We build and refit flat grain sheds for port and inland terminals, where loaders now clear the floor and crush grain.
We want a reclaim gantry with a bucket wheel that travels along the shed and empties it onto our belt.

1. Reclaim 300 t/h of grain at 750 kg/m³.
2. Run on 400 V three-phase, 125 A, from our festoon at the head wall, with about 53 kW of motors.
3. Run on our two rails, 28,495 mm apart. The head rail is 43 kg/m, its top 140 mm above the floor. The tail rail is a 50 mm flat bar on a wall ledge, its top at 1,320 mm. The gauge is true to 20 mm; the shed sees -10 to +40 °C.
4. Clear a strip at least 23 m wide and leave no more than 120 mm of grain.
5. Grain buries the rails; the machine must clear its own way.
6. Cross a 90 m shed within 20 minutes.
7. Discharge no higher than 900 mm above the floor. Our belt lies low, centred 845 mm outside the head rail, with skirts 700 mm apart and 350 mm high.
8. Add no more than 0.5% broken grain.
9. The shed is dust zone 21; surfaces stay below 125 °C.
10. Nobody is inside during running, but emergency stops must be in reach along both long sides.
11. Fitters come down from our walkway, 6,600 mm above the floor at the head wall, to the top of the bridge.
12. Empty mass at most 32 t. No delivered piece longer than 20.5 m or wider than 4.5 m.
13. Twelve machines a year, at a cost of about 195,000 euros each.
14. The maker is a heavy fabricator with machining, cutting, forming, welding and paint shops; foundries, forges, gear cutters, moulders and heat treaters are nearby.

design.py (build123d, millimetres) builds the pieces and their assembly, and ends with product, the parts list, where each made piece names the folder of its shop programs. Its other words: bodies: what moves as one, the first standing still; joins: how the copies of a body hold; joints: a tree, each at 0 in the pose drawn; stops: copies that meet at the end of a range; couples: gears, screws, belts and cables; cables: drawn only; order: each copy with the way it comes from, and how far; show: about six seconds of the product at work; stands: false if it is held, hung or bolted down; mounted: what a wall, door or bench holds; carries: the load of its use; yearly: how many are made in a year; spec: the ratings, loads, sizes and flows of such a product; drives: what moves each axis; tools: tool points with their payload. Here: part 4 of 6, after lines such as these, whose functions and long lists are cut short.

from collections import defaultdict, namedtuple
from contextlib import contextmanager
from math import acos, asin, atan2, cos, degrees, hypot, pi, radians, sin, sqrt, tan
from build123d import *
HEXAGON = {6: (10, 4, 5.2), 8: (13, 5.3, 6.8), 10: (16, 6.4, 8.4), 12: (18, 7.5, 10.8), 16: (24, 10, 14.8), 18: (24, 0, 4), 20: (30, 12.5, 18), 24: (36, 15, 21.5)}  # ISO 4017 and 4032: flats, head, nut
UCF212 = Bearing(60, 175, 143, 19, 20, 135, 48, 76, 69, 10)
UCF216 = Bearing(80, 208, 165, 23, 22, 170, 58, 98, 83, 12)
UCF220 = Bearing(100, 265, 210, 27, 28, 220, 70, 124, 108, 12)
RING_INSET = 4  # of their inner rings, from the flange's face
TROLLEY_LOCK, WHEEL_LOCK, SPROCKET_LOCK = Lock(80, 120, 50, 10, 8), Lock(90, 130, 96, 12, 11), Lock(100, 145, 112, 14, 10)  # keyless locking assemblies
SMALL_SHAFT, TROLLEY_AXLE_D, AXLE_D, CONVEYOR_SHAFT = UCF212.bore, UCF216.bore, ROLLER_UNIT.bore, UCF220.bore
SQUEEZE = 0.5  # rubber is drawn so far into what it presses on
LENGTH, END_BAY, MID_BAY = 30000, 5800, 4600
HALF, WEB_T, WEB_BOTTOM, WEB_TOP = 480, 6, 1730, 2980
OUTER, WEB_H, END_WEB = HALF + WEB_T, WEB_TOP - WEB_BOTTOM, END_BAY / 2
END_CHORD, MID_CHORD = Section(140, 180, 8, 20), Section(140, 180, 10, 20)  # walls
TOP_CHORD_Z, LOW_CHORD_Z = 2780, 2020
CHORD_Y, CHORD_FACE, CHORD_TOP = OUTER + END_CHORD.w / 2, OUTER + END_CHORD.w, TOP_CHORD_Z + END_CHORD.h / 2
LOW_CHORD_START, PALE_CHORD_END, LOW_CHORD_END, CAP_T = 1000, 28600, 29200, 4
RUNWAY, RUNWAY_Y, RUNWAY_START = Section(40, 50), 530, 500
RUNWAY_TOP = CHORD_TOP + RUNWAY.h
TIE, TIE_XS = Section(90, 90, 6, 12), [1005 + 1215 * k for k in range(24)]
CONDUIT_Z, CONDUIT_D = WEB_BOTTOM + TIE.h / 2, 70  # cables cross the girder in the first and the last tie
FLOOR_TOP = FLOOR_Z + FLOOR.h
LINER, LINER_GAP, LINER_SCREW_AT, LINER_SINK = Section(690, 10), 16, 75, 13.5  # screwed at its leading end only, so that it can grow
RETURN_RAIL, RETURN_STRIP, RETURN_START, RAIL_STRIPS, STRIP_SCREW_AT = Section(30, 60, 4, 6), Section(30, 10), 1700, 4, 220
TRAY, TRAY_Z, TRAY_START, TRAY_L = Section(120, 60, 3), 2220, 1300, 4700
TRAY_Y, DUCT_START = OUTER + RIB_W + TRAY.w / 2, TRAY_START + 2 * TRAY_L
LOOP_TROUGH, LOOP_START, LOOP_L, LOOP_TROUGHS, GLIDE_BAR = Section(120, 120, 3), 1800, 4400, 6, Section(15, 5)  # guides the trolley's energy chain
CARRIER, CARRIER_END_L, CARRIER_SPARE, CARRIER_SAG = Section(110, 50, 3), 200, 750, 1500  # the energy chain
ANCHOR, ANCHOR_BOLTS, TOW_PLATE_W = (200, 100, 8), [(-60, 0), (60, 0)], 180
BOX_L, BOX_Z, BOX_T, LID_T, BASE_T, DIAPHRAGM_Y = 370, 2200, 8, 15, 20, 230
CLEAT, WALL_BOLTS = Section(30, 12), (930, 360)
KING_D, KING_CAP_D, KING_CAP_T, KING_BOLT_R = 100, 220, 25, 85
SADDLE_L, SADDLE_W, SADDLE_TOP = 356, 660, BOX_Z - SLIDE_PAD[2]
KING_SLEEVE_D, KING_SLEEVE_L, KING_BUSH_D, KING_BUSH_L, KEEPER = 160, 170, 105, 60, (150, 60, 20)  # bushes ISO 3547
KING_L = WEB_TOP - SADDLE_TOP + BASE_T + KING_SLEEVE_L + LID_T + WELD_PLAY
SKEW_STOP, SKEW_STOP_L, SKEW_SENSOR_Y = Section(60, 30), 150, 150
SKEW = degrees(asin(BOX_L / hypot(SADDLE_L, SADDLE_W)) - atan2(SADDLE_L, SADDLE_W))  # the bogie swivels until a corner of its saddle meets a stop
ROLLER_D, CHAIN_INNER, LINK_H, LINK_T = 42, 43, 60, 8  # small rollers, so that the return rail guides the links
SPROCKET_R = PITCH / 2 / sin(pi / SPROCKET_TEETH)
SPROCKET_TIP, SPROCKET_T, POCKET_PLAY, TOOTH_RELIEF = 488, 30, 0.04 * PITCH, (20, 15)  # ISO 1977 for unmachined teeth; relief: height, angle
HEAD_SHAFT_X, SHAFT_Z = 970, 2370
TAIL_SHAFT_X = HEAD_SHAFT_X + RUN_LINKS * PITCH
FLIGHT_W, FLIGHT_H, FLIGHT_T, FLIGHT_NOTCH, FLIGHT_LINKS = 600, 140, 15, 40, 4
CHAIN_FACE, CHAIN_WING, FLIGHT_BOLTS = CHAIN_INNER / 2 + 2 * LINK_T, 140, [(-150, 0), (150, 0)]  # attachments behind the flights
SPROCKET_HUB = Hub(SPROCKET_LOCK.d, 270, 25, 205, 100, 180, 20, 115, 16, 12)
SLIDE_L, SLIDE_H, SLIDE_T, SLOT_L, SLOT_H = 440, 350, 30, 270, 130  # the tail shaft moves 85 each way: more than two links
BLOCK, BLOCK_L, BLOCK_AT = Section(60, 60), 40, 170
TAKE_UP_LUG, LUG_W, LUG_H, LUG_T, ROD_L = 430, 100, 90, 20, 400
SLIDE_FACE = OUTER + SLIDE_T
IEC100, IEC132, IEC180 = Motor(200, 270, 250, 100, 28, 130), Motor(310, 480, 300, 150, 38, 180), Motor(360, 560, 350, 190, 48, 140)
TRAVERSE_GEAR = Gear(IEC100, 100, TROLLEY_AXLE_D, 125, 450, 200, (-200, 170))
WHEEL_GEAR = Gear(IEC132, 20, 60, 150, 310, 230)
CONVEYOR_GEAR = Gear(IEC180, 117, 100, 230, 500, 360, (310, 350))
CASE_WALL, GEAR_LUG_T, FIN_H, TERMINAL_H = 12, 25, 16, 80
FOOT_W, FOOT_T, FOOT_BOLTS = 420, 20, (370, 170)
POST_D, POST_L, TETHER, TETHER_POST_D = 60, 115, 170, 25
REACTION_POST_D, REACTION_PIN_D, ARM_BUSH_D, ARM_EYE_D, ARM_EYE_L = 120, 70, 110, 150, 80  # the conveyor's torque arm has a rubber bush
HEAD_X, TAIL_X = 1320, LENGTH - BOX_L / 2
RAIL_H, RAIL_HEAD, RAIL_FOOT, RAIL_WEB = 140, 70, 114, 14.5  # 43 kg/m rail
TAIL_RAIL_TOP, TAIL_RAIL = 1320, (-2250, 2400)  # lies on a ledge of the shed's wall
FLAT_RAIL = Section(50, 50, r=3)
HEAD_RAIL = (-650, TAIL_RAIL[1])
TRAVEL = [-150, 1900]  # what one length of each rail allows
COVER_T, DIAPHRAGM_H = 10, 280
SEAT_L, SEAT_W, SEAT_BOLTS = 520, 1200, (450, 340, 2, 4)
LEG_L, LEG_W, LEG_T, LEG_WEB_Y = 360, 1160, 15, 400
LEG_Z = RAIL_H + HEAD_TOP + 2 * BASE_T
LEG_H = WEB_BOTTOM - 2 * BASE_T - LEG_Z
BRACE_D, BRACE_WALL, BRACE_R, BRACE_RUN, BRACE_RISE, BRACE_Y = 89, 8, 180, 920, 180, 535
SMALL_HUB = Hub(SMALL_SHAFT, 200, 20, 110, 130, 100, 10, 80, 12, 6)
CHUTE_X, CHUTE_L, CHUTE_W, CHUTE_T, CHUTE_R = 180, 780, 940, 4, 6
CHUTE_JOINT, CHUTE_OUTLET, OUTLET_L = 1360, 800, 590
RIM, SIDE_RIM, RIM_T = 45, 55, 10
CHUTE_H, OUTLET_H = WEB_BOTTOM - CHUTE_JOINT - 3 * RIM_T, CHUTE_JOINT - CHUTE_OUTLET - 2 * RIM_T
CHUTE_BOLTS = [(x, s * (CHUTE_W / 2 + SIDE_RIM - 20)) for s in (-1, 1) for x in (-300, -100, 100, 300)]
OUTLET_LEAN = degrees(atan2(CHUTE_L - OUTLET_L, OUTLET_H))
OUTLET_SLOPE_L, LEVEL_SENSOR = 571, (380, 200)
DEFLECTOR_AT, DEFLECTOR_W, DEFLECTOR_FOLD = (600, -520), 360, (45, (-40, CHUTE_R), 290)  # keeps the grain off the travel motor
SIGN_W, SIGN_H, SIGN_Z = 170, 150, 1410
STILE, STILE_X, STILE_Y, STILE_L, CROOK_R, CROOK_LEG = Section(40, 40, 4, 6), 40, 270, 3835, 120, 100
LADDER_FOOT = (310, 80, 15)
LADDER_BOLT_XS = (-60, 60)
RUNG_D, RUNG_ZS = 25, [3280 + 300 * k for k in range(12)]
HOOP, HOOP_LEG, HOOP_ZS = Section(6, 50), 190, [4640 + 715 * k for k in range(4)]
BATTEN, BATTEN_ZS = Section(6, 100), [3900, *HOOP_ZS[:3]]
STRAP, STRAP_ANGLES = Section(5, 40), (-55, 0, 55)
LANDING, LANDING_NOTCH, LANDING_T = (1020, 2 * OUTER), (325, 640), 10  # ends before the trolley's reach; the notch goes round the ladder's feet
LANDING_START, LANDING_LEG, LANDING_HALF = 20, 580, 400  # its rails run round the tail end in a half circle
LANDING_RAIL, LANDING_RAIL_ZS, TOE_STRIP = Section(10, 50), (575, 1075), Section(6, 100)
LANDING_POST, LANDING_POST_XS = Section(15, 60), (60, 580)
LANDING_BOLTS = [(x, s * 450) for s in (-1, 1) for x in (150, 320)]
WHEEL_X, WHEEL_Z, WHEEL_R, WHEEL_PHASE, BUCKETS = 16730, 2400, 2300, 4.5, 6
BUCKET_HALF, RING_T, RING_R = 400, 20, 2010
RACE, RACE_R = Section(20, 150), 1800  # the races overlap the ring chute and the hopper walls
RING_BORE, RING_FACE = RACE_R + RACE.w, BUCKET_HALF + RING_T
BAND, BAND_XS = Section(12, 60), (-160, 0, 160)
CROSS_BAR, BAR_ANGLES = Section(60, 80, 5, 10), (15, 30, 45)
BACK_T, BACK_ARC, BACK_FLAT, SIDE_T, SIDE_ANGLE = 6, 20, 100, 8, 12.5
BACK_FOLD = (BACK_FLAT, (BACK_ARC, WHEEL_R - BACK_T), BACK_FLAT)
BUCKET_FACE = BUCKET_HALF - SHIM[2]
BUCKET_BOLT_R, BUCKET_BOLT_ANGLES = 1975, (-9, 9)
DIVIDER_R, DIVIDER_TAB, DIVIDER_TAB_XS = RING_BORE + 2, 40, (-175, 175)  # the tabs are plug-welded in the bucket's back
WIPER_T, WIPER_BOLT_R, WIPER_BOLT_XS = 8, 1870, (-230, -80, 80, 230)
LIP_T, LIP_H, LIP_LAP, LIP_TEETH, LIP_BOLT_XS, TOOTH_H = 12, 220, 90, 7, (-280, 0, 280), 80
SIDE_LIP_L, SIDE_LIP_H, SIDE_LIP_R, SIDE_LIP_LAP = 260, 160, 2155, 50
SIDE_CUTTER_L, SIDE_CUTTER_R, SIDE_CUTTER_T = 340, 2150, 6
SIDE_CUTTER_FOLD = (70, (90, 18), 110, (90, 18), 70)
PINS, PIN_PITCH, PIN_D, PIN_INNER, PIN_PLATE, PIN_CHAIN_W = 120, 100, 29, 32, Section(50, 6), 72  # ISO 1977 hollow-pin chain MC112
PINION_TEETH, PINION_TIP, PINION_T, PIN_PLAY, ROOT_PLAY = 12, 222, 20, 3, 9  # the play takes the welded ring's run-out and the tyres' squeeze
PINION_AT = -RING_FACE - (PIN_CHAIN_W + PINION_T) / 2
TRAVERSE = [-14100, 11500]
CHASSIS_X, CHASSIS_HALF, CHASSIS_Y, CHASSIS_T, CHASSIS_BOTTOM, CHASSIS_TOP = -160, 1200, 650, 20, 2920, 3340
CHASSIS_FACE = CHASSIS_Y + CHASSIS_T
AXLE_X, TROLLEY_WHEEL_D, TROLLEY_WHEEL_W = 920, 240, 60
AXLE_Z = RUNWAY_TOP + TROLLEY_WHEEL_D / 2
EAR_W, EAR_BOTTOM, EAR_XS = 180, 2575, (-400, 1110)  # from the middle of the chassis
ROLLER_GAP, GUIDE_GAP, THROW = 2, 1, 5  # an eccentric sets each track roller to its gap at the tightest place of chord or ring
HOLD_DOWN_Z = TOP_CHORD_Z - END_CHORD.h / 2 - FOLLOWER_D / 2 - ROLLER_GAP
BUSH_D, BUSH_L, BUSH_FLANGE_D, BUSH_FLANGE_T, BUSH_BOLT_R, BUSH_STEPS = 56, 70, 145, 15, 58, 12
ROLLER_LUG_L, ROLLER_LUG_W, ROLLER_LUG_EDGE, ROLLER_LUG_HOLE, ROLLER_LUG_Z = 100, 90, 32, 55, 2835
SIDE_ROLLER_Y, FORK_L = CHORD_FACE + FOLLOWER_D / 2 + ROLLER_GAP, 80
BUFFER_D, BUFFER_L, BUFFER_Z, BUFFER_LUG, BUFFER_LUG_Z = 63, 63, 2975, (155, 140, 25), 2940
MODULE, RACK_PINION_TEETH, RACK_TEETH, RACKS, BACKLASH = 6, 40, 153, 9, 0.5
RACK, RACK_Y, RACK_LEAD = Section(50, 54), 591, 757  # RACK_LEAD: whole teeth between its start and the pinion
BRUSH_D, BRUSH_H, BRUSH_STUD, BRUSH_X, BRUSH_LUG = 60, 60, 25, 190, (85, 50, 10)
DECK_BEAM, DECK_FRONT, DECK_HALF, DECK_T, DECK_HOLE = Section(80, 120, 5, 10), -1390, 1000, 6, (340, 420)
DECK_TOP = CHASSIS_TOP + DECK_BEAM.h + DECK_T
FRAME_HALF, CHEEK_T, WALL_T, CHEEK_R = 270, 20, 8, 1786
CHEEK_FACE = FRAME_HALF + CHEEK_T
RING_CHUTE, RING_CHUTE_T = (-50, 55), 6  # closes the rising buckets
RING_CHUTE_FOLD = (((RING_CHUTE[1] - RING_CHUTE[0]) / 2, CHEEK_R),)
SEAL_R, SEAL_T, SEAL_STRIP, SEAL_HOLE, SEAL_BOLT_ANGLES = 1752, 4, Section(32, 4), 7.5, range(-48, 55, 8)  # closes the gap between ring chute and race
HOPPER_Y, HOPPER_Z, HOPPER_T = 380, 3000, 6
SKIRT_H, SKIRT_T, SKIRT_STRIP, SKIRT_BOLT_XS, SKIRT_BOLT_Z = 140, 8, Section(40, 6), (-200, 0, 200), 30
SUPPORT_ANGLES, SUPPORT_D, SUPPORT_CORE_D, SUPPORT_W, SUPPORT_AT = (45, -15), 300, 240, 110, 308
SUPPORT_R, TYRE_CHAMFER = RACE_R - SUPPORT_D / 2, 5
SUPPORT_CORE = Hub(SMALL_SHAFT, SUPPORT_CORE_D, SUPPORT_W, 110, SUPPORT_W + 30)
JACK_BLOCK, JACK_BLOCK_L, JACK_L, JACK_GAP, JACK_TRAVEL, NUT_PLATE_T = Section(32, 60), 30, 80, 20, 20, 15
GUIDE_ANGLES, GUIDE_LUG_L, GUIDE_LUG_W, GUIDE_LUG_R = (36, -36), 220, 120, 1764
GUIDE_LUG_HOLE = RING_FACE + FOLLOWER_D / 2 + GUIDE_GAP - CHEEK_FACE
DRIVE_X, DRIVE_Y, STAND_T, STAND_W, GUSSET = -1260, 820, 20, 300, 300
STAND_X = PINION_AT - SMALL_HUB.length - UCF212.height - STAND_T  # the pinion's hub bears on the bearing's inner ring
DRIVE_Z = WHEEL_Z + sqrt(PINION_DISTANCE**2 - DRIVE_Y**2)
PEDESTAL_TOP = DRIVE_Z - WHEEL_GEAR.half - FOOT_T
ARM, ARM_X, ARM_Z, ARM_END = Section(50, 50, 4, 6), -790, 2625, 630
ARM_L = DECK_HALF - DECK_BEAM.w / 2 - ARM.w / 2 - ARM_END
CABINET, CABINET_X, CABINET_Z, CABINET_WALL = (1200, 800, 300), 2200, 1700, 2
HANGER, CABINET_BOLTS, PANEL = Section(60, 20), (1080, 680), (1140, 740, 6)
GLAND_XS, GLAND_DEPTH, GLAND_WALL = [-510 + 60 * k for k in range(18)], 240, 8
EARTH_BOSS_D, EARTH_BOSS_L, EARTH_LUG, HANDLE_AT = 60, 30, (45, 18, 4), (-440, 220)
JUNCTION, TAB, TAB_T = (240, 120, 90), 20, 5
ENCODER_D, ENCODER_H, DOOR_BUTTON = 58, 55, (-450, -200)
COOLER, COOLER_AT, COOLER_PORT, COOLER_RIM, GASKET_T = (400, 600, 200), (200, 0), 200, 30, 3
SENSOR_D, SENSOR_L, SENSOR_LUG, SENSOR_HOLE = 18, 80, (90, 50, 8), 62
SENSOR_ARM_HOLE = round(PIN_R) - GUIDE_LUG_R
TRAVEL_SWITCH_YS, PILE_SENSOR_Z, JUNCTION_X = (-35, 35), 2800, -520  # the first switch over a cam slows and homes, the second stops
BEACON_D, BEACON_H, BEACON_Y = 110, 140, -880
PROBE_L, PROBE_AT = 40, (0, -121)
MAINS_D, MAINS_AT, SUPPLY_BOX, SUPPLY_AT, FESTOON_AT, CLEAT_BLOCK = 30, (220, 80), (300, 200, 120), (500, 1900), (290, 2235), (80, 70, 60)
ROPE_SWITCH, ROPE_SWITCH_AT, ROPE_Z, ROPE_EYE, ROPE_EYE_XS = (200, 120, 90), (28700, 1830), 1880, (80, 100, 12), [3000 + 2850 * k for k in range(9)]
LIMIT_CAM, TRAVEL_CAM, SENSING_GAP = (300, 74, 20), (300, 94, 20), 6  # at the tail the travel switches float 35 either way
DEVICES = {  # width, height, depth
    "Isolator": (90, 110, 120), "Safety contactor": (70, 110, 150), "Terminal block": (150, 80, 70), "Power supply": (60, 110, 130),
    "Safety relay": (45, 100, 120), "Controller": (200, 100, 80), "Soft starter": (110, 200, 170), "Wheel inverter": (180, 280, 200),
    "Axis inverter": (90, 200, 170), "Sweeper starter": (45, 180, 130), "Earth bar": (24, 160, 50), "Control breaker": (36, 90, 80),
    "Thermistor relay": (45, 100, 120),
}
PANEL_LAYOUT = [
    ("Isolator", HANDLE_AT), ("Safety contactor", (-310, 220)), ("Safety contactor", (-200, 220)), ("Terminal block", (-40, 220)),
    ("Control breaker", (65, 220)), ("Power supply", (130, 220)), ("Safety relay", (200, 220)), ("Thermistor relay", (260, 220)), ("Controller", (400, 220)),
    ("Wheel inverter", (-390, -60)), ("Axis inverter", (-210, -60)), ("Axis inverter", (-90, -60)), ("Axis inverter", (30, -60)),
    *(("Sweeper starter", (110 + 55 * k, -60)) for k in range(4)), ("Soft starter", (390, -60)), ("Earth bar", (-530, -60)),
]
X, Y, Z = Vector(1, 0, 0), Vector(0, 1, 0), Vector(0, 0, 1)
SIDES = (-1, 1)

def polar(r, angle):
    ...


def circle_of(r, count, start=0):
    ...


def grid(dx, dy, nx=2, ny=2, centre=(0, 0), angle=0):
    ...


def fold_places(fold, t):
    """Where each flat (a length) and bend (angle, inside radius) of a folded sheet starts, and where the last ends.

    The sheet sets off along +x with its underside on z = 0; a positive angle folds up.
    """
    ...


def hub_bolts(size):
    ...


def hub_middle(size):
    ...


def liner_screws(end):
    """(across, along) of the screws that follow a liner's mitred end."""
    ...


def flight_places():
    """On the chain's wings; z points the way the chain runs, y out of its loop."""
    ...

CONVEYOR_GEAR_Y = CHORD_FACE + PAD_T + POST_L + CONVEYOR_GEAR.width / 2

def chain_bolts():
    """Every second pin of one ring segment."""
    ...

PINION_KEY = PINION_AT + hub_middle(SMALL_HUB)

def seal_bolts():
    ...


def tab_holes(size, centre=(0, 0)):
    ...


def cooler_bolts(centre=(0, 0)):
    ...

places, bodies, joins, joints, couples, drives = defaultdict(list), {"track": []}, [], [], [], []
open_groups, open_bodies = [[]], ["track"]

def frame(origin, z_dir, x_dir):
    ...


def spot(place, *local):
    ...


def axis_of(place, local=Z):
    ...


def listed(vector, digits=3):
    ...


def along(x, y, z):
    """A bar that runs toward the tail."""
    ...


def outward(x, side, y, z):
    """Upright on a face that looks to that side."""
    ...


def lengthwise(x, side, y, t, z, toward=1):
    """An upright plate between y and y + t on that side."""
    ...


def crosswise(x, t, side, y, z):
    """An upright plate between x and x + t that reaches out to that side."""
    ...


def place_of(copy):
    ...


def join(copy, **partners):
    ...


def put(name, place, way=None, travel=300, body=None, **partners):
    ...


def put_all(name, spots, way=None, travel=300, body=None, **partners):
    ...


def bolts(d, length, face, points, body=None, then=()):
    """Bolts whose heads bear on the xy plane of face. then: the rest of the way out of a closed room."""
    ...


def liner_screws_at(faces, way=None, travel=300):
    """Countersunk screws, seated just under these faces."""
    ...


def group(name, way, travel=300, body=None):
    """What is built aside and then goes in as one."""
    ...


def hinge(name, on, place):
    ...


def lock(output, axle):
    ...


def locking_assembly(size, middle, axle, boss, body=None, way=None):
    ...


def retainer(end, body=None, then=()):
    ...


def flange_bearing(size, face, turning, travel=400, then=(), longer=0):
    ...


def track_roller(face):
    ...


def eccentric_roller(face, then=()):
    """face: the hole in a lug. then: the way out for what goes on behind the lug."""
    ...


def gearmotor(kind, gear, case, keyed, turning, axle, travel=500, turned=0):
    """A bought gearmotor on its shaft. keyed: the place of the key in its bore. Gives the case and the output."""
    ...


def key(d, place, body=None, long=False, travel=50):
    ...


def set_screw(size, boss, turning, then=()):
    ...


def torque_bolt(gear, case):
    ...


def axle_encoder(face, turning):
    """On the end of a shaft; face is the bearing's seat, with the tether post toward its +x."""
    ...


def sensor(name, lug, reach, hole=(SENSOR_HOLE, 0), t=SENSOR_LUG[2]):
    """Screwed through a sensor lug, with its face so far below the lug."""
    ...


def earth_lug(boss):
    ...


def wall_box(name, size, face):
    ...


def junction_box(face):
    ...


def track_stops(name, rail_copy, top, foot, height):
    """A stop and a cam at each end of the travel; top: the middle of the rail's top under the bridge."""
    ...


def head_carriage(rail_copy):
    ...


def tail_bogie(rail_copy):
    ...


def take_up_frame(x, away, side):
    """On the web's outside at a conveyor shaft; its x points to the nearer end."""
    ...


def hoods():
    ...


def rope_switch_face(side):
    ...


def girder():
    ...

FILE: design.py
def conveyor():
    sprockets = []
    for name, start, length in reversed(liners):
        put(name, along(start, 0, FLOOR_TOP + LINER.h / 2), -X, start + length + 200)
        liner_screws_at([Pos(x, y, FLOOR_TOP + LINER.h) for y, x in liner_screws(start + length)], travel=1300)
    for name, piece, x, away in (("conveyor", "Head shaft", HEAD_SHAFT_X, -1), ("conveyor tail", "Tail shaft", TAIL_SHAFT_X, 1)):
        at = frame((x, 0, SHAFT_Z), Y, Z)
        hinge(name, "bridge", at)
        with group(f"{name} sprocket", [X * away * 30, Z * 1200], body=name):
            face = at * Rot(0, 0, -away * degrees(POCKET_PLAY / 2 / SPROCKET_R)) * Pos(0, 0, -SPROCKET_T / 2)  # the rollers bear on the working flanks
            boss = put("Sprocket hub", face)
            sprockets.append(put("Sprocket", face))
            bolts(16, 55, face * Pos(0, 0, SPROCKET_T), hub_bolts(SPROCKET_HUB))
            ring = put(f"Locking assembly {SPROCKET_LOCK.bore}x{SPROCKET_LOCK.d}", face * Pos(0, 0, hub_middle(SPROCKET_HUB)), clamp=boss)
        axle = put(piece, at, travel=1400, body=name)
        join(ring, clamp=axle)
        for s in SIDES:
            web = take_up_frame(x, away, s)
            flange_bearing(UCF220, outward(x, s, SLIDE_FACE, SHAFT_Z), name, 700)
            put("Bearing probe", outward(x, s, SLIDE_FACE, SHAFT_Z) * Pos(*PROBE_AT, UCF220.flange), travel=200)
            screw = web * frame((0, 0, SLIDE_T + BLOCK.w / 2), X, Y)
            put_all("Nut M24", [screw * Pos(0, 0, z) for z in (BLOCK_AT + BLOCK_L, TAKE_UP_LUG - HEXAGON[24][2])], Y * s, 200)
            put("Take-up rod", screw * Pos(0, 0, BLOCK_AT + ROD_L), travel=400)
            put("Nut M24", screw * Pos(0, 0, TAKE_UP_LUG + LUG_T), travel=100)
        if away > 0:
            axle_encoder(take_up_frame(x, -1, 1) * Pos(0, 0, SLIDE_T), name)
        else:
            keyed = at * Pos(0, 0, CONVEYOR_GEAR_Y)
            key(CONVEYOR_SHAFT, keyed, name, long=True)
            unit = gearmotor("Conveyor", CONVEYOR_GEAR, conveyor_case, keyed, name, axle, turned=90)
            retainer(conveyor_case * Pos(*CONVEYOR_GEAR.lug, ARM_EYE_L - CONVEYOR_GEAR.width / 2))
            drives.append({"joint": name, "by": unit, "rated": 13000, "peak": 24000, "speed": 73, "brake": False})
    loop = frame((HEAD_SHAFT_X, 0, SHAFT_Z), -Y, X)
    with group("chain with flights", "wound"):
        under = [copy for copy in bodies["bridge"] if "return strip" in copy]
        chain = put("Scraper chain", loop, "wound", rests=under[RAIL_STRIPS - 1 :: RAIL_STRIPS])
        for at in (loop * place for place in flight_places()):
            put("Flight", at, axis_of(at, Y), FLIGHT_H)
            put_all("Flight bolt", [at * Pos(*p, FLIGHT_T) for p in FLIGHT_BOLTS], [axis_of(at) * 60, axis_of(at, Y) * FLIGHT_H])
            put_all("Flight nut", [at * Pos(*p, -LINK_T) * Rot(180, 0, 0) for p in FLIGHT_BOLTS], [axis_of(at) * -30, axis_of(at, Y) * FLIGHT_H])
    wall = frame((CHUTE_X + WEB_T, 0, (WEB_BOTTOM + BOX_Z) / 2), -X, -Y)
    put("Head wall", wall)
    bolts(6, 16, wall * Pos(0, 0, WEB_T), grid(*WALL_BOLTS), then=[-X * 300])
    couples.append({"follows": "conveyor tail", "drive": "conveyor", "between": sprockets[::-1], "belt": chain})


# ---- Trolley and wheel

axis = along(WHEEL_X, 0, WHEEL_Z)


def both_sides(angles):
    return [a for angle in angles for a in (angle, 180 - angle)]


def radial(angle, r, x, toward):
    """On the wheel's radius at that angle, with z outward and x along the girder."""
    return axis * Rot(0, 0, angle) * frame((r, 0, x), X, Z * toward)

def out_below(place):
    """The way from between the two frames, down past the ring chute."""
    here = place.position
    return [Vector(0, (DECK_HALF - 50) * (1 if here.Y > 0 else -1) - here.Y, ARM_Z - here.Z), -Z * WHEEL_R]


def trolley_frame():
    """The weldment. Gives its lugs, or their places."""
    middle, beam_z, lugs = WHEEL_X + CHASSIS_X, CHASSIS_TOP + DECK_BEAM.h / 2, defaultdict(list)
    sides = {s: put("Trolley side", lengthwise(middle, s, CHASSIS_Y, CHASSIS_T, AXLE_Z), Y * s) for s in SIDES}
    walls = {e: put("Hopper wall", frame((WHEEL_X + e * FRAME_HALF, 0, WHEEL_Z), X * e, Y * e), Z, 500, weld=[*sides.values()]) for e in SIDES}
    cheeks = {(e, s): put("Cheek", crosswise(WHEEL_X + (FRAME_HALF if e > 0 else -CHEEK_FACE), CHEEK_T, s, 0, WHEEL_Z), Y * s, weld=[sides[s], walls[e]]) for e in SIDES for s in SIDES}
    for s in SIDES:
        lugs["hopper"].append(frame((WHEEL_X, s * HOPPER_Y, HOPPER_Z), Y * s, Z))
        put("Hopper side", lugs["hopper"][-1], Z, 1400, weld=[*walls.values()])
    for (e, s), cheek in cheeks.items():
        for angle in both_sides(SUPPORT_ANGLES)[s < 0 :: 2]:
            lugs["jack"].append(radial(angle, SUPPORT_R - UCF212.side / 2, e * (FRAME_HALF - JACK_BLOCK.w / 2), e))
            put("Jack block", lugs["jack"][-1] * Pos(0, 0, -JACK_GAP - JACK_BLOCK_L), X * -e, 100, weld=cheek)
        for angle in both_sides(GUIDE_ANGLES)[s < 0 :: 2]:
            lugs["guide"].append(radial(angle, GUIDE_LUG_R, e * CHEEK_FACE, e))
            lug = put("Guide roller lug", lugs["guide"][-1], weld=cheek)
            if e < 0 and angle < 0:
                lugs["rotation"] = lug
    for s in SIDES:
        span = RING_CHUTE_FOLD[0][0]
        for start in (RING_CHUTE[0], RING_CHUTE[0] + span):
            y, z = polar(1, start)
            put("Ring chute", frame((WHEEL_X, s * y * CHEEK_R, WHEEL_Z + z * CHEEK_R), (0, -s * y, -z), (0, -s * z, y)) * Pos(0, 0, -RING_CHUTE_T), Vector(0, *polar(1, 90 - s * (90 - start - span / 2))), weld=[cheeks[e, s] for e in SIDES])
        join(f"Ring chute-{2 + s}", weld=f"Ring chute-{3 + s}")
    beams = put_all("Deck cross beam", [outward(WHEEL_X + x, 1, DECK_BEAM.w - DECK_HALF, beam_z) for x in (DECK_FRONT + DECK_BEAM.w / 2, STAND_X + STAND_T / 2)], Z, 900, weld=[*sides.values()])
    put("Torque plate", traverse_case * Pos(*TRAVERSE_GEAR.lug, -TRAVERSE_GEAR.width / 2 - GEAR_LUG_T), -X, weld=beams[0])
    for s in SIDES:
        y = DECK_HALF - DECK_BEAM.w / 2
        beams.append(put("Deck side beam", along(WHEEL_X + DECK_FRONT, s * y, beam_z), Z, 900, weld=[cheeks[-1, s], *beams[:2]]))
        post = put("Drop post", Pos(WHEEL_X + ARM_X, s * y, ARM_Z - ARM.h / 2), -Z, weld=beams[-1])
        arm = put("Tow arm", outward(WHEEL_X + ARM_X, s, ARM_END, ARM_Z), -Z, weld=post)
        for e, ear_x in zip(SIDES, EAR_XS):
            end = middle + e * CHASSIS_HALF
            lugs["buffer"].append(frame((end, s * RUNWAY_Y, BUFFER_Z), X * e, Y))
            put("Buffer lug", crosswise(end - BUFFER_LUG[2] * (e > 0), BUFFER_LUG[2], -s, -CHASSIS_Y, BUFFER_LUG_Z), X * e, weld=sides[s])
            lugs["side"].append(frame((middle + ear_x + e * EAR_W / 2, s * SIDE_ROLLER_Y, ROLLER_LUG_Z + LUG_T), -Z, X * e))
            put("Side roller lug", lugs["side"][-1] * (Pos() if e == s else Pos(0, 0, LUG_T) * Rot(180, 0, 0)), X * e, weld=sides[s])
            if s < 0:
                lugs["limit"].append(frame((WHEEL_X + ARM_X + e * ARM.w / 2, s * ARM_END, ARM_Z), Y * s, X * e))
                put("Sensor lug", lugs["limit"][-1], -Z, weld=arm)
    lugs["pile"] = frame((WHEEL_X + ARM_X + ARM.w / 2, y, PILE_SENSOR_Z), -Y, X)
    put("Sensor lug", lugs["pile"], Y, weld=post)
    lugs["tow"] = arm
    lugs["brush"] = [frame((traverse_axle.position.X + e * BRUSH_X, CHASSIS_Y, RUNWAY_TOP + MODULE + BRUSH_H), Z, -Y) for e in SIDES]
    put_all("Brush lug", lugs["brush"], -Z, weld=sides[1])
    lugs["beacon"] = frame((WHEEL_X + DECK_FRONT, BEACON_Y, CHASSIS_TOP + DECK_BEAM.r), Z, -X)
    put("Sensor lug", lugs["beacon"], -X, weld=beams[0])
    deck = put("Deck", Pos(WHEEL_X + DECK_FRONT, 0, DECK_TOP - DECK_T), travel=900, weld=beams)
    for s in SIDES:
        foot = frame((WHEEL_X + DRIVE_X, s * DRIVE_Y, DECK_TOP), Z, X)
        pedestal = put("Pedestal", foot, weld=deck)
        put("Pedestal plate", frame((WHEEL_X + DRIVE_X, s * DRIVE_Y, PEDESTAL_TOP - BASE_T), Z, Y), weld=pedestal)
        stand = put("Bearing stand", along(WHEEL_X + STAND_X, s * DRIVE_Y, DRIVE_Z), Z, weld=deck)
        put("Stand gusset", lengthwise(WHEEL_X + STAND_X, s, DRIVE_Y - COVER_T / 2, COVER_T, DECK_TOP, -1), Z, 700, weld=[deck, stand])
    put("Tether post", trailing_axle * Pos(TETHER, 0, CHASSIS_FACE), weld=sides[1])
    put("Junction plate", trolley_junction, travel=200, weld=sides[1])
    put("Earth boss", trolley_earth, travel=200, weld=sides[1])
    return lugs


def ring_seal(end, side):
    def layer(height, t):
        return crosswise(WHEEL_X + end * (CHEEK_FACE + height) - t * (end < 0), t, side, 0, WHEEL_Z)

    put("Ring seal", layer(0, SEAL_T), X * end)
    put("Seal strip", layer(SEAL_T, SEAL_STRIP.h), X * end)
    x = WHEEL_X + end * (CHEEK_FACE + SEAL_T + SEAL_STRIP.h)
    put_all("Bolt M6x20", [frame((x, side * y, WHEEL_Z + z), X * end, Y) for y, z in seal_bolts()], travel=150)


def trolley():
    with group("trolley weldment", Z):
        lugs = trolley_frame()
    for face in lugs["hopper"]:
        outside = face * Pos(SKIRT_BOLT_Z, 0, HOPPER_T)
        put("Skirt", outside * Pos(SKIRT_STRIP.w / 2 - SKIRT_H, 0), -Z)
        put("Skirt strip", outside * Pos(0, 0, SKIRT_T), -Z)
        bolts(6, 20, outside * Pos(0, 0, SKIRT_T + SKIRT_STRIP.h), [(0, y) for y in SKIRT_BOLT_XS])
    for e in SIDES:
        for s in SIDES:
            ring_seal(e, s)
    for k, angle in enumerate(both_sides(SUPPORT_ANGLES)):
        name, at = f"support roller {k + 1}", axis * Rot(0, 0, angle) * Pos(SUPPORT_R, 0)
        hinge(name, "trolley", at)
        ends = [at, at * Rot(180, 0, 0)]
        for end in ends:
            put("Nut plate", end * Pos(0, 0, CHEEK_FACE), travel=150)
            flange_bearing(UCF212, end * Pos(0, 0, -FRAME_HALF), name, 150, out_below(at), NUT_PLATE_T)
        put("Roller shaft", at, travel=900, body=name)
        for side, end in zip(("rear", "front"), ends):
            put("Roller spacer", end * Pos(0, 0, FRAME_HALF - RING_INSET), travel=200, body=name)
            with group(f"{name} {side}", axis_of(end), 180, name):
                core = put("Support roller", end * Pos(0, 0, SUPPORT_AT) * Rot(180, 0, 0))
                tyre = put("Roller tyre", end * Pos(0, 0, SUPPORT_AT), press=core)
            set_screw(SUPPORT_CORE, core, name, [axis_of(at, X) * 900])
            retainer(end * Pos(0, 0, SUPPORT_AT + SUPPORT_CORE.length), name, [axis_of(at, X) * 900])
        couples.append({"follows": name, "drive": "wheel", "between": [tyre, "Race-1" if 0 < angle < 180 else "Race-2"], "friction": True})
    for tip in lugs["jack"]:  # the upper rollers set the pins' mesh; the lower ones are set to touch where the ring is tightest
        inward = tip * Rot(180, 0, 0)
        put("Nut M16", inward * Pos(0, 0, JACK_GAP + JACK_BLOCK_L) * Rot(0, 0, 30), [axis_of(inward) * 30, *out_below(inward)])
        put("Jack screw", inward * Pos(0, 0, JACK_L) * Rot(0, 0, 30), [axis_of(inward) * JACK_L, axis_of(inward, -X) * 100, -Z * 100, *out_below(inward)])
    for name, at, piece in (("traverse axle", traverse_axle, "Traverse axle"), ("trailing axle", trailing_axle, "Trailing axle")):
        hinge(name, "trolley", at)
        with group(f"{name} set", -Z, 1100):
            axle = put(piece, at, body=name)
            if at is traverse_axle:
                key(TROLLEY_AXLE_D, at, name, long=True)
                traverse_unit = gearmotor("Traverse", TRAVERSE_GEAR, traverse_case, at, name, axle, 900, 180)
            for s in SIDES:
                wheel = put("Trolley wheel", at * Pos(0, 0, s * RUNWAY_Y - TROLLEY_WHEEL_W / 2), Y * s, body=name)
                locking_assembly(TROLLEY_LOCK, outward(at.position.X, -s, -RUNWAY_Y, AXLE_Z), axle, wheel, name, Y * s)
            if at is traverse_axle:
                pinion = put("Rack pinion", at * Pos(0, 0, RACK_Y - RACK.w / 2), body=name)
                locking_assembly(TROLLEY_LOCK, at * Pos(0, 0, RACK_Y), axle, pinion, name)
                couples.append({"follows": name, "drive": "traverse", "ratio": 360 / (pi * MODULE * RACK_PINION_TEETH), "between": [pinion, f"Rack-{RACK_LEAD // RACK_TEETH + 1}"]})
            else:
                couples.append({"follows": name, "drive": "traverse", "between": [wheel, "Middle runway-6"], "friction": True})
        for s in SIDES:
            flange_bearing(UCF216, outward(at.position.X, s, CHASSIS_FACE, AXLE_Z), name, 150)
    torque_bolt(TRAVERSE_GEAR, traverse_case)
    axle_encoder(trailing_axle * Pos(0, 0, CHASSIS_FACE), "trailing axle")
    drives.append({"joint": "traverse", "by": traverse_unit, "rated": 15000, "peak": 27000, "speed": 170, "brake": True})
    for word, s in zip(("front", "rear"), SIDES):
        name, at = f"{word} pinion", frame((WHEEL_X, s * DRIVE_Y, DRIVE_Z), X, (0, s * DRIVE_Y, DRIVE_Z - WHEEL_Z))
        case = along(WHEEL_X + DRIVE_X, s * DRIVE_Y, DRIVE_Z)
        hinge(name, "trolley", at)
        flange_bearing(UCF212, along(WHEEL_X + STAND_X + STAND_T, s * DRIVE_Y, DRIVE_Z), name, 150, [Z * 900])
        unit = gearmotor("Wheel", WHEEL_GEAR, case, at * Pos(0, 0, DRIVE_X), name, None, -400, 180)
        bolts(16, 40, frame((WHEEL_X + DRIVE_X, s * DRIVE_Y, PEDESTAL_TOP + FOOT_T), Z, Y), grid(*FOOT_BOLTS))
        with group(f"{name} shaft", -X, 1000, name):
            axle = put("Pinion shaft", at)
            key(SMALL_SHAFT, at * Pos(0, 0, DRIVE_X), long=True)
        key(SMALL_SHAFT, at * Pos(0, 0, PINION_KEY), name, travel=300)
        with group(f"{name} on its hub", [X * 142, Z * 600], body=name):
            boss = put("Flange hub", at * Pos(0, 0, PINION_AT))
            pinion = put("Wheel pinion", at * Pos(0, 0, PINION_AT))
            bolts(12, 40, at * Pos(0, 0, PINION_AT + PINION_T), hub_bolts(SMALL_HUB))
        lock(unit[1], axle)
        set_screw(SMALL_HUB, boss, name, [Z * 900])
        retainer(at * Pos(0, 0, PINION_AT + SMALL_HUB.spigot_h), name, [Z * 600])
        couples.append({"follows": name, "drive": "wheel", "ratio": PINS / PINION_TEETH, "between": [pinion, "Pin chain-1"]})
        wheel_units.append(unit)
    for lug in lugs["side"]:
        eccentric_roller(lug * Pos(ROLLER_LUG_HOLE, 0, LUG_T), [Y * lug.position.Y / 4, -Z * 400])
    for lug in lugs["brush"]:
        put("Rack brush", lug * Pos(CHASSIS_Y - RACK_Y, 0), -Z)
        put("Nut M12", lug * Pos(CHASSIS_Y - RACK_Y, 0, BRUSH_LUG[2]), [Z * 30, -Y * 200, -Z * 400])
    for lug in lugs["buffer"]:
        put("Buffer", lug, travel=100)
    sensor("Pile sensor", lugs["pile"], 40)
    put("Warning beacon", lugs["beacon"] * Pos(SENSOR_HOLE, 0, SENSOR_LUG[2]), travel=40)
    junction_box(trolley_junction)
    earth_lug(trolley_earth)
    return lugs


def bucket(at):
    """at: on the wheel's axis, with x through the middle of the bucket."""
    back = at * Rot(0, 0, -BACK_ARC / 2) * frame((WHEEL_R, -BACK_FLAT, 0), -X, Y)
    shell = put("Bucket back", back)
    divider = put("Bucket divider", at * frame((DIVIDER_R, BACK_T / 2, 0), -Y, X), -axis_of(at, X), weld=shell)
    for face in (at, at * Rot(180, 0, 0)):
        side = put("Bucket side", face * Pos(0, 0, BUCKET_FACE - SIDE_T), weld=[shell, divider])
        outside = face * Pos(0, 0, BUCKET_FACE)
        put("Bucket shim", outside * Pos(polar(BUCKET_BOLT_R, BUCKET_BOLT_ANGLES[0])[0], 0))
        put_all("Side lip", [outside * Rot(0, 0, s * SIDE_ANGLE) * Pos(SIDE_LIP_R, -s * SIDE_LIP_LAP) * Rot(0, 0, 90 - 90 * s) for s in SIDES], weld=side)
        web = fold_places(SIDE_CUTTER_FOLD, SIDE_CUTTER_T)[2] * Pos(SIDE_CUTTER_FOLD[2] / 2, 0)
        put("Side cutter", outside * Pos(SIDE_CUTTER_R, 0) * web.inverse(), axis_of(face), weld=side)
    flats = fold_places(BACK_FOLD, BACK_T)
    for edge in (back * flats[0] * Rot(0, 0, 90), back * flats[-1] * Rot(0, 0, -90)):
        put("Bucket lip", edge * Pos(0, -LIP_LAP, BACK_T), axis_of(edge, Y))
        bolts(12, 20, edge * Pos(0, -LIP_LAP / 2) * Rot(180, 0, 0), [(x, 0) for x in LIP_BOLT_XS])


def bucket_wheel():
    hinge("wheel", "trolley", axis)
    start = axis * Rot(0, 0, WHEEL_PHASE)
    sixths = [start * Rot(0, 0, 360 * k / BUCKETS) for k in range(BUCKETS)]

    def hoop(name, x, way):
        upper = put(name, start * Pos(0, 0, x), way)
        return [upper, put(name, start * Pos(0, 0, x) * Rot(0, 0, 180), way, weld=upper)]

    with group("ring weldment", X):
        rings, bands = [], [hoop("Ring band", x, X) for x in BAND_XS]
        for e in SIDES:
            halves = hoop("Race", e * (RING_FACE - RACE.h / 2), X * e)
            segments = [put("Ring segment", at * Pos(0, 0, BUCKET_HALF if e > 0 else -RING_FACE), axis_of(at, X), weld=halves if k % 3 == 0 else halves[k // 3]) for k, at in enumerate(sixths)]
            for a, b in zip(segments, segments[1:] + segments[:1]):
                join(a, weld=b)
            rings.append(segments)
        for angle in (360 * k / BUCKETS + between for k in range(BUCKETS) for between in BAR_ANGLES):
            at, ends = start * Rot(0, 0, angle), [ring[round(angle * BUCKETS / 360) % BUCKETS] for ring in rings]
            put("Cross bar", at * Pos(RING_BORE + CROSS_BAR.w / 2, 0, -BUCKET_HALF), axis_of(at, X), weld=ends + [halves[angle > 180] for halves in bands])
    for k, at in enumerate(sixths):
        with group(f"bucket {k + 1}", axis_of(at, X), 400):
            bucket(at)
        for face in (at, at * Rot(180, 0, 0)):
            spots = [face * Pos(*polar(BUCKET_BOLT_R, angle), SIDE_T - BUCKET_FACE) for angle in BUCKET_BOLT_ANGLES]
            put_all("Bolt M16x30", spots, [axis_of(face) * 170, axis_of(at, X) * -RACE_R / 2, X * RACE_R])
        face = at * frame((0, BACK_T / 2, 0), Y, X)
        put("Bucket wiper", face, -axis_of(at, X))
        put("Wiper strip", face * Pos(WIPER_BOLT_R, 0, WIPER_T), [axis_of(at, X) * 200, axis_of(face) * 1200])
        put_all("Bolt M6x20", [face * Pos(WIPER_BOLT_R, x, WIPER_T + SKIRT_STRIP.h) for x in WIPER_BOLT_XS], [axis_of(face) * 60, axis_of(at, X) * 200, axis_of(face) * 1200])


# ---- Chute, ladder and cabinet


def chute():
    middle, tier = CHUTE_X + CHUTE_L / 2, CHUTE_JOINT + RIM_T
    with group("upper chute", -X, 1100):
        low = put("Chute flange", Pos(middle, 0, CHUTE_JOINT))
        halves = [put("Chute half", frame((middle + s * CHUTE_L / 2, -s * CHUTE_W / 2, tier + CHUTE_H / 2), X * -s, Y * s), Z, 500, weld=low) for s in SIDES]
        join(halves[0], weld=halves[1])
        put("Chute flange", Pos(middle, 0, tier + CHUTE_H), weld=halves)
        put("Warning plate", frame((CHUTE_X, 0, SIGN_Z), -X, -Y), weld=halves[0])
    bolts(10, 20, Pos(middle, 0, tier + CHUTE_H) * Rot(180, 0, 0), CHUTE_BOLTS)
    with group("chute outlet", -X, 1100):
        foot = CHUTE_OUTLET + RIM_T
        low = put("Outlet flange", Pos(CHUTE_X + OUTLET_L / 2, 0, CHUTE_OUTLET))
        put("Motor deflector", frame((*DEFLECTOR_AT, CHUTE_OUTLET - CHUTE_T), Z, Y), -Z, weld=low)
        sides = put_all("Outlet side", [lengthwise(CHUTE_X, s, CHUTE_W / 2 - CHUTE_T, CHUTE_T, foot) for s in SIDES], Z, weld=low)
        front = put("Outlet front", along(CHUTE_X, 0, foot), -X, weld=[low, *sides])
        put("Outlet slope", outlet_slope, X, weld=sides)
        put("Chute seat", Pos(middle, 0, foot + OUTLET_H), weld=[front, *sides])
        sensor("Level sensor", outlet_slope, 20, LEVEL_SENSOR, CHUTE_T)
    bolts(10, 20, Pos(middle, 0, tier), CHUTE_BOLTS)


def ladder():
    middle, foot_top = STILE_X + CROOK_R, WEB_TOP + LADDER_FOOT[2]
    with group("ladder", Z):
        stiles = {}
        for s in SIDES:
            foot = put("Ladder foot", Pos(middle, s * STILE_Y, WEB_TOP))
            stiles[s] = put_all("Stile", [Pos(middle + e * CROOK_R, s * STILE_Y, foot_top) for e in SIDES], weld=foot)
            put("Stile crook", frame((middle, s * STILE_Y, foot_top + STILE_L), -Y, X), Z, weld=stiles[s])
            put_all("Batten", [along(STILE_X + STILE.w / 2, s * STILE_Y, z) for z in BATTEN_ZS], Y * s, weld=stiles[s])
        put_all("Rung", [outward(STILE_X, 1, STILE.w / 2 - STILE_Y, z) for z in RUNG_ZS], -X, weld=[stiles[s][0] for s in SIDES])
        root = middle + CROOK_R + STILE.w / 2
        hoops = put_all("Cage hoop", [frame((root, 0, z), Z, -Y) for z in HOOP_ZS], X, weld=[stiles[s][1] for s in SIDES])
        for angle in STRAP_ANGLES:
            at = Pos(root + HOOP_LEG, 0, HOOP_ZS[0] - HOOP.h / 2) * Rot(0, 0, angle)
            put("Cage strap", at * Pos(STILE_Y + (HOOP.w + STRAP.w) / 2, 0), axis_of(at, X), weld=hoops)
    bolts(12, 30, Pos(middle, 0, foot_top), [(x, s * STILE_Y) for s in SIDES for x in LADDER_BOLT_XS])


def landing():
    top = WEB_TOP + LANDING_T
    with group("landing", Z):
        base = put("Landing", Pos(0, 0, WEB_TOP))
        posts = put_all("Landing post", [Pos(x, s * (LANDING_HALF + LANDING_POST.h / 2), top) for s in SIDES for x in LANDING_POST_XS], weld=base)
        put("Toe strip", frame((LANDING_START, 0, top + TOE_STRIP.h / 2), Z, -Y), weld=[base, *posts])
        put_all("Landing rail", [frame((LANDING_START, 0, top + z), Z, -Y) for z in LANDING_RAIL_ZS], weld=posts)
    bolts(12, 25, Pos(0, 0, top), LANDING_BOLTS)


def switchgear():
    put("Cabinet", cabinet_back)
    face = cabinet_back * Pos(0, 0, CABINET_WALL + PANEL[2])
    with group("mounting panel", Y, 500):
        put("Mounting panel", cabinet_back * Pos(0, 0, CABINET_WALL))
        for name, centre in PANEL_LAYOUT:
            put(name, face * Pos(centre))
        put_all("Panel screw", [face * Pos(*p, TAB_T) for name, centre in PANEL_LAYOUT for p in tab_holes(DEVICES[name], centre)])
    bolts(12, 25, face, grid(*CABINET_BOLTS))
    wall_box("Supply inlet", SUPPLY_BOX, supply_face)
    put("Festoon clamp", festoon_face)
    bolts(8, 12, festoon_face * Pos(0, 0, TAB_T), ANCHOR_BOLTS)
    door = cabinet_back * Pos(0, 0, CABINET[2])
    with group("door with cooler", Y):
        put("Cabinet door", door)
        seat = door * Pos(*COOLER_AT, TAB_T + GASKET_T - SQUEEZE)
        put("Cooler gasket", door * Pos(*COOLER_AT, TAB_T))
        put("Cabinet cooler", seat)
        bolts(8, 25, seat * Pos(0, 0, TAB_T), cooler_bolts())
        put_all("Nut M8", [door * Pos(p) * Rot(180, 0, 0) for p in cooler_bolts(COOLER_AT)], travel=40)
    put("Isolator handle", door * Pos(*HANDLE_AT, TAB_T))
    put("Stop button", door * Pos(*DOOR_BUTTON, TAB_T), travel=60)


RACK_START = WHEEL_X + CHASSIS_X - AXLE_X - (RACK_LEAD + 0.5) * MODULE * pi
traverse_axle = frame((WHEEL_X + CHASSIS_X - AXLE_X, 0, AXLE_Z), Y, -Z)
traverse_case = frame(traverse_axle.position, -Y, X)
trailing_axle = frame((WHEEL_X + CHASSIS_X + AXLE_X, 0, AXLE_Z), Y, Z)
conveyor_case = frame((HEAD_SHAFT_X, CONVEYOR_GEAR_Y, SHAFT_Z), Y, X)
cabinet_back = outward(CABINET_X, 1, CHORD_FACE + HANGER.h, CABINET_Z)
tail_junction = outward((PALE_CHORD_END + LOW_CHORD_END) / 2, -1, CHORD_FACE, LOW_CHORD_Z)
head_junction, head_stop = (outward(HEAD_X, s, LEG_WEB_Y + LEG_T, LEG_Z + LEG_H / 2) for s in (1, -1))
trolley_junction = outward(WHEEL_X + JUNCTION_X, 1, CHASSIS_FACE, (CHASSIS_BOTTOM + CHASSIS_TOP) / 2)
girder_earth = outward(CABINET_X + CABINET[0] / 2 + 80, 1, CHORD_FACE, LOW_CHORD_Z)
trolley_earth = trolley_junction * Pos(0, -140)
outlet_slope = along(CHUTE_X + OUTLET_L - CHUTE_T, 0, CHUTE_OUTLET + RIM_T + 1.5) * Rot(OUTLET_LEAN, 0, 0)
head_top, tail_top = Pos(HEAD_X, 0, RAIL_H), Pos(TAIL_X, 0, TAIL_RAIL_TOP)
skew_lug = frame((LENGTH, SKEW_SENSOR_Y, SADDLE_TOP - BASE_T / 2 + SENSOR_HOLE), X, -Z)
supply_face = outward(SUPPLY_AT[0], 1, OUTER, SUPPLY_AT[1])
festoon_face = outward(FESTOON_AT[0], 1, OUTER + ARM_L + ANCHOR[2], FESTOON_AT[1])
fixed_end = Pos(LOOP_START + LOOP_TROUGHS / 2 * LOOP_L + CARRIER_END_L, TRAY_Y, TRAY_Z + LOOP_TROUGH.wall + ANCHOR[2])
moving_end = Pos(WHEEL_X + ARM_X, TRAY_Y, ARM_Z - ARM.h / 2 - ANCHOR[2]) * Rot(180, 0, 0)
liners, strips, travel_units, wheel_units = [], [], [], []


def erect():
    head_rail = put("Head rail", Pos(HEAD_X, sum(HEAD_RAIL) / 2, 0))
    tail_rail = put("Tail rail", Pos(TAIL_X, sum(TAIL_RAIL) / 2, TAIL_RAIL_TOP - FLAT_RAIL.h))
    track_stops("Head track stop", head_rail, head_top, RAIL_FOOT, RAIL_H)
    track_stops("Tail track stop", tail_rail, tail_top, FLAT_RAIL.w, FLAT_RAIL.h)
    open_bodies.append("bridge")
    # Only its weight and the wheel flanges keep the bridge on the rails
    joints.append({"name": "travel", "type": "slide", "on": "track", "moves": "bridge", "at": [HEAD_X, 0, RAIL_H], "axis": [0, 1, 0], "range": TRAVEL, "lifts_off": True})
    joints.append({"name": "traverse", "type": "slide", "on": "bridge", "moves": "trolley", "at": [WHEEL_X, 0, RUNWAY_TOP], "axis": [1, 0, 0], "range": TRAVERSE})
    # When one end leads, the rail turns the bogie on the king pin; the skew sensor trims the two drives, and stops them at half a degree
    joints.append({"name": "skew", "type": "hinge", "on": "bridge", "moves": "bogie", "at": [TAIL_X, 0, SADDLE_TOP], "axis": [0, 0, 1], "range": [-SKEW, SKEW], "holds_by": "load"})
    with group("head carriage", Z, 500):
        leg = head_carriage(head_rail)
    with group("tail bogie", Z, 1000, "bogie"):
        tail_bogie(tail_rail)
    with group("bridge with its wheel", Z, 3000):
        girder()
        conveyor()
        hoods()
        with group("trolley", Z, 2200, "trolley"):
            lugs = trolley()
        open_bodies.append("trolley")
        for s in SIDES:
            for ear_x in EAR_XS:
                face = outward(WHEEL_X + CHASSIS_X + ear_x, s, CHASSIS_FACE, HOLD_DOWN_Z)
                with group(f"hold-down roller {len(places['Hold-down bush']) + 1}", Y * s, 150):
                    put("Hold-down bush", face)
                    track_roller(face * Pos(THROW, 0, -BUSH_L) * Rot(180, 0, 0))
                bolts(12, 30, face * Pos(0, 0, BUSH_FLANGE_T), circle_of(BUSH_BOLT_R, 2, 90))
        for lug in lugs["limit"]:
            sensor("Limit switch", lug, ARM_END - OUTER - LIMIT_CAM[1] - SENSING_GAP)
        with group("bucket wheel", X, LENGTH - WHEEL_X + 1000, "wheel"):
            bucket_wheel()
        for lug in lugs["guide"]:
            eccentric_roller(lug * Pos(GUIDE_LUG_HOLE, 0, LUG_T) * Rot(0, 0, 90), [axis_of(lug, X) * 200])
        ring = axis * Rot(0, 0, WHEEL_PHASE) * Pos(0, 0, -RING_FACE - PIN_CHAIN_W / 2) * Rot(180, 0, 0)
        put("Pin chain", ring, "wound", body="wheel")  # laid round the ring link by link and closed
        for sixth in (ring * Rot(0, 0, 360 * k / BUCKETS) for k in range(BUCKETS)):
            put_all("Bolt M12x90", [sixth * Pos(*p, PIN_CHAIN_W / 2) for p in chain_bolts()], [-X * 100, axis_of(sixth, X) * RACE_R], body="wheel")
        arm = place_of(lugs["rotation"]) * frame((GUIDE_LUG_L, 0, 0), X, Z)
        put("Sensor arm", arm, weld=lugs["rotation"])
        sensor("Rotation sensor", arm, CHEEK_FACE + GUIDE_LUG_L - RING_FACE - PIN_CHAIN_W - HEXAGON[12][1] - SENSING_GAP, (SENSOR_ARM_HOLE, 0))
        put("Tow plate", Pos(moving_end.position), [-Z * 20, Y * 600], weld=lugs["tow"])
        open_bodies.pop()
        for end, body in ((fixed_end, "bridge"), (moving_end, "trolley")):
            put("Energy chain end", end, [axis_of(end) * 150, Y * 300], body=body)
            put_all("Bolt M8x10", [end * Pos(*p, CARRIER.wall) for p in ANCHOR_BOLTS], [axis_of(end) * 150, Y * 300], body=body)
    with group("king pin", Z, 900):
        pin = put("King pin", Pos(TAIL_X, 0, WEB_TOP) * Rot(180, 0, 0))
        put("King pin cap", Pos(TAIL_X, 0, WEB_TOP), weld=pin)
    bolts(12, 40, Pos(TAIL_X, 0, WEB_TOP + KING_CAP_T), circle_of(KING_BOLT_R, 4, 45))
    tip, out = place_of(pin) * Pos(0, 0, KING_L), [-Z * 150, Y * 400, X * 400]
    put("King pin keeper", tip, out)
    put("Bolt M16x45", tip * Pos(0, 0, KEEPER[2]), out)
    sensor("Skew sensor", skew_lug, 0)
    bolts(20, 40, Pos(HEAD_X, 0, LEG_Z + LEG_H) * Rot(180, 0, 0), grid(*SEAT_BOLTS))
    for k, s in enumerate(SIDES):
        z = LOW_CHORD_Z - END_CHORD.h / 2 - BRACE_RISE - BRACE_R
        put("Knee brace", frame((HEAD_X + LEG_L / 2, s * BRACE_Y, z), -Y, X), [-Z * 400, X * 1500], weld=[leg, f"Head low chord-{k + 1}"])
    chute()
    landing()
    ladder()
    switchgear()
    junction_box(tail_junction)
    junction_box(head_stop)
    for s in SIDES:
        wall_box("Pull-cord switch", ROPE_SWITCH, rope_switch_face(s))
    earth_lug(girder_earth)


erect()


# ======== Cables: each runs through a list of corners
# The cleats that hold them to the steelwork, and the glands of motors and junction boxes, are not drawn

cables = []


def cable(d, corners, onward=(), finish="black rubber", onto="trolley"):
    """corners lie on the bridge, onward on the trolley or the bogie. Each corner is rounded."""
    way = [("bridge", Vector(p)) for p in corners] + [(onto, Vector(p)) for p in onward]
    through = []
    for k, ((body_a, a), (body_b, b)) in enumerate(zip(way, way[1:])):
        heading, first, last = (b - a).normalized(), k == 0, k == len(way) - 2
        ease = min(5 * d, (b - a).length * (0.9 if first or last else 0.48))
        through += [[body_a, listed(a + heading * ease * (not first), 1), listed(heading)], [body_b, listed(b - heading * ease * (not last), 1), listed(heading)]]
    cables.append({"d": d, "finish": finish, "through": through})


def route(start, *moves):
    """Corners from a point, or on from other corners; each move names the coordinates that change."""
    corners = list(start) if isinstance(start, list) else [Vector(start)]
    for move in moves:
        corners.append(Vector([move.get(name, now) for name, now in zip("xyz", corners[-1])]))
    return corners


def on(copy, *local):
    return spot(place_of(copy), *local)


def terminal(copy, motor, entry):
    """The gland of a motor's terminal box that faces this way."""
    middle = on(copy, 0, -motor.d / 2 - TERMINAL_H / 2, motor.length / 2)
    return middle + entry * (TERMINAL_H / 2 if axis_of(place_of(copy), -Y).dot(entry) > 0.9 else motor.d / 4)


def jumper(d, a, b, lane=0):
    """From the front of one device in the cabinet to the front of another."""
    ends = [on(copy, side * 12, lane, DEVICES[copy.rpartition("-")[0]][2]) for copy, side in ((a, 1), (b, -1))]
    cable(d, [ends[0], *(Vector(p.X, spot(cabinet_back, 0, 0, CABINET[2] - 25).Y, p.Z) for p in ends), ends[1]])


def leaving(device, gland, low):
    """From a device in the cabinet down through a gland, to the height low."""
    w, h, depth = DEVICES[device.rpartition("-")[0]]
    mouth, middle = spot(cabinet_back, GLAND_XS[gland], -CABINET[1] / 2, GLAND_DEPTH), on(device, 0, 0, 0)
    start = on(device, max(-w / 3, min(w / 3, middle.X - mouth.X)), -h / 2, depth - 20)
    return route(start, dict(z=start.Z - 50), dict(x=mouth.X, y=mouth.Y, z=start.Z - (70 if h < 150 else 150)), dict(z=low))

def at_box(number, x, y, depth=JUNCTION[2] / 2):
    return on(f"Junction box-{number}", x, y, depth)


def wire_supply():
    # The shed's festoon, which the head's tow arm pulls along the wall, is not drawn: its cable starts at the clamp
    start, end = on("Festoon clamp-1", 0, CLEAT_BLOCK[1] / 2, CLEAT_BLOCK[2] / 2), on("Supply inlet-1", SUPPLY_BOX[0] / 2, 0, SUPPLY_BOX[2] / 2)
    cable(MAINS_D, route(start, dict(z=end.Z), dict(x=40), dict(y=end.Y), dict(x=end.X)))
    start, end = end + X * SUPPLY_BOX[0], on("Isolator-1", -DEVICES["Isolator"][0] / 2, 0, MAINS_AT[1] - CABINET_WALL - PANEL[2])
    cable(MAINS_D, route(start, dict(x=780), dict(x=860, y=700, z=2150), dict(x=3020), dict(y=end.Y, z=end.Z), dict(x=end.X)))


def wire_cabinet():
    for a, b in (("Isolator-1", "Safety contactor-1"), ("Safety contactor-1", "Safety contactor-2"), ("Safety contactor-2", "Terminal block-1")):
        for phase in (14, 26, 38):
            jumper(11, a, b, phase)
    starters = [f"Sweeper starter-{k + 1}" for k in range(4)]
    for k, load in enumerate(("Wheel inverter-1", "Axis inverter-1", "Axis inverter-2", "Axis inverter-3", *starters, "Soft starter-1")):
        jumper(20 if k in (0, 8) else 12, "Terminal block-1", load, -32 + 5 * k)
        jumper(6, "Controller-1", load, 45 - 4 * k)
    feeds = (("Isolator-1", "Control breaker-1"), ("Control breaker-1", "Power supply-1"), ("Power supply-1", "Safety relay-1"), ("Power supply-1", "Controller-1"), ("Power supply-1", "Thermistor relay-1"))
    signals = (("Thermistor relay-1", "Controller-1"), ("Safety relay-1", "Controller-1"), ("Safety relay-1", "Safety contactor-1"), ("Safety relay-1", "Safety contactor-2"))
    for a, b in feeds + signals:
        jumper(14 if a == "Isolator-1" else 6, a, b, -10)
    block, cooler = on("Terminal block-1", 40, 0, DEVICES["Terminal block"][2]), on("Cabinet cooler-1", 0, COOLER[1] / 4, 0)
    cable(8, route(block, dict(y=cooler.Y - 80), dict(x=cooler.X, z=cooler.Z), dict(y=cooler.Y)))
    relay = on("Safety relay-1", 0, -30, DEVICES["Safety relay"][2])
    cable(6, route(on("Stop button-3", 0, 0, -30), dict(y=relay.Y + 95), dict(x=relay.X, z=relay.Z), dict(y=relay.Y)))


def wire_earth():
    bar, inlet, green = on("Earth bar-1", 0, 50, DEVICES["Earth bar"][2]), on("Supply inlet-1", -100, -SUPPLY_BOX[1] / 2, 100), "green plastic"
    cable(10, route(leaving("Earth bar-1", 1, 900), dict(x=inlet.X), dict(y=inlet.Y), dict(z=inlet.Z)), finish=green)
    cable(6, route(bar - Z * 60, dict(y=place_of("Cabinet door-1").position.Y)), finish=green)
    end = on("Earth lug-2", EARTH_LUG[0] - EARTH_LUG[1] / 2, 0, EARTH_LUG[2] / 2)
    cable(10, route(leaving("Earth bar-1", 0, 1210), dict(x=end.X, y=end.Y), dict(z=end.Z)), finish=green)
    end = on("Earth lug-1", EARTH_LUG[0] - EARTH_LUG[1] / 2, 0, EARTH_LUG[2] / 2)
    cable(6, [], route(at_box(2, 0, -JUNCTION[1] / 2, 80), dict(z=end.Z - 50), dict(y=end.Y), dict(z=end.Z)), green)


def wire_head():
    end = terminal("Conveyor motor stator-1", IEC180, X)
    out = leaving("Soft starter-1", 15, 1130)
    cable(24, route(out, dict(x=1400, y=end.Y), dict(z=end.Z), dict(x=end.X)))
    end = terminal("Travel motor stator-1", IEC100, -Z)
    out = leaving("Axis inverter-3", 9, 960)
    # Beside the outlet, clear of the falling grain
    cable(14, route(out, dict(x=CHUTE_X + OUTLET_L + 60), dict(z=CHUTE_OUTLET - 10), dict(y=end.Y), dict(z=430), dict(x=end.X), dict(z=end.Z)))
    for k, s in enumerate(SIDES):
        end = terminal(f"Sweeper motor stator-{k + 1}", IEC100, X)
        out = leaving(f"Sweeper starter-{3 + k}", 12 + k, 1000 + 20 * k)
        cable(12, route(out, dict(x=1505), dict(z=560), dict(y=s * 1300), dict(z=end.Z), dict(y=end.Y), dict(x=end.X)))
    end = at_box(1, -80, 0, JUNCTION[2])
    out = leaving("Controller-1", 17, 1200)
    cable(12, route(out, dict(x=1550), dict(y=700, x=end.X, z=end.Z), dict(y=end.Y)))
    end = at_box(4, 0, -JUNCTION[1] / 2)
    cable(6, route(at_box(1, 0, -JUNCTION[1] / 2), dict(z=1060), dict(y=610), dict(x=1530), dict(y=-610), dict(x=end.X), dict(y=end.Y), dict(z=end.Z)))
    for k in (0, 1):
        end = on(f"Limit switch-{k + 1}", 0, 0, SENSOR_L)
        cable(5, route(at_box(1, -40 - 20 * k, -JUNCTION[1] / 2), dict(z=930), dict(y=660 - 20 * k), dict(x=1530), dict(z=660 + 20 * k), dict(y=end.Y), dict(x=end.X, z=450), dict(z=end.Z)))
    end = on("Axle encoder-1", 0, 0, ENCODER_H)
    cable(6, route(at_box(1, 40, -JUNCTION[1] / 2), dict(z=930), dict(y=640), dict(x=930), dict(z=end.Z), dict(y=end.Y), dict(x=end.X)))
    cable(5, [*route(at_box(1, 60, -JUNCTION[1] / 2), dict(z=1000), dict(y=620), dict(x=950)), on("Level sensor-1", 0, 0, 2 * SENSOR_L), on("Level sensor-1", 0, 0, SENSOR_L)])
    for k, s in enumerate(SIDES):
        end = on(f"Bearing probe-{k + 1}", 0, 0, PROBE_L)
        way = route(at_box(1, 40 + 20 * k, JUNCTION[1] / 2), dict(z=1450), dict(y=650), dict(z=CONDUIT_Z + 22), dict(x=TIE_XS[0] - 16))
        cable(5, route(way, *[dict(y=-650)] * (s < 0), dict(x=end.X, z=end.Z), dict(y=end.Y)))
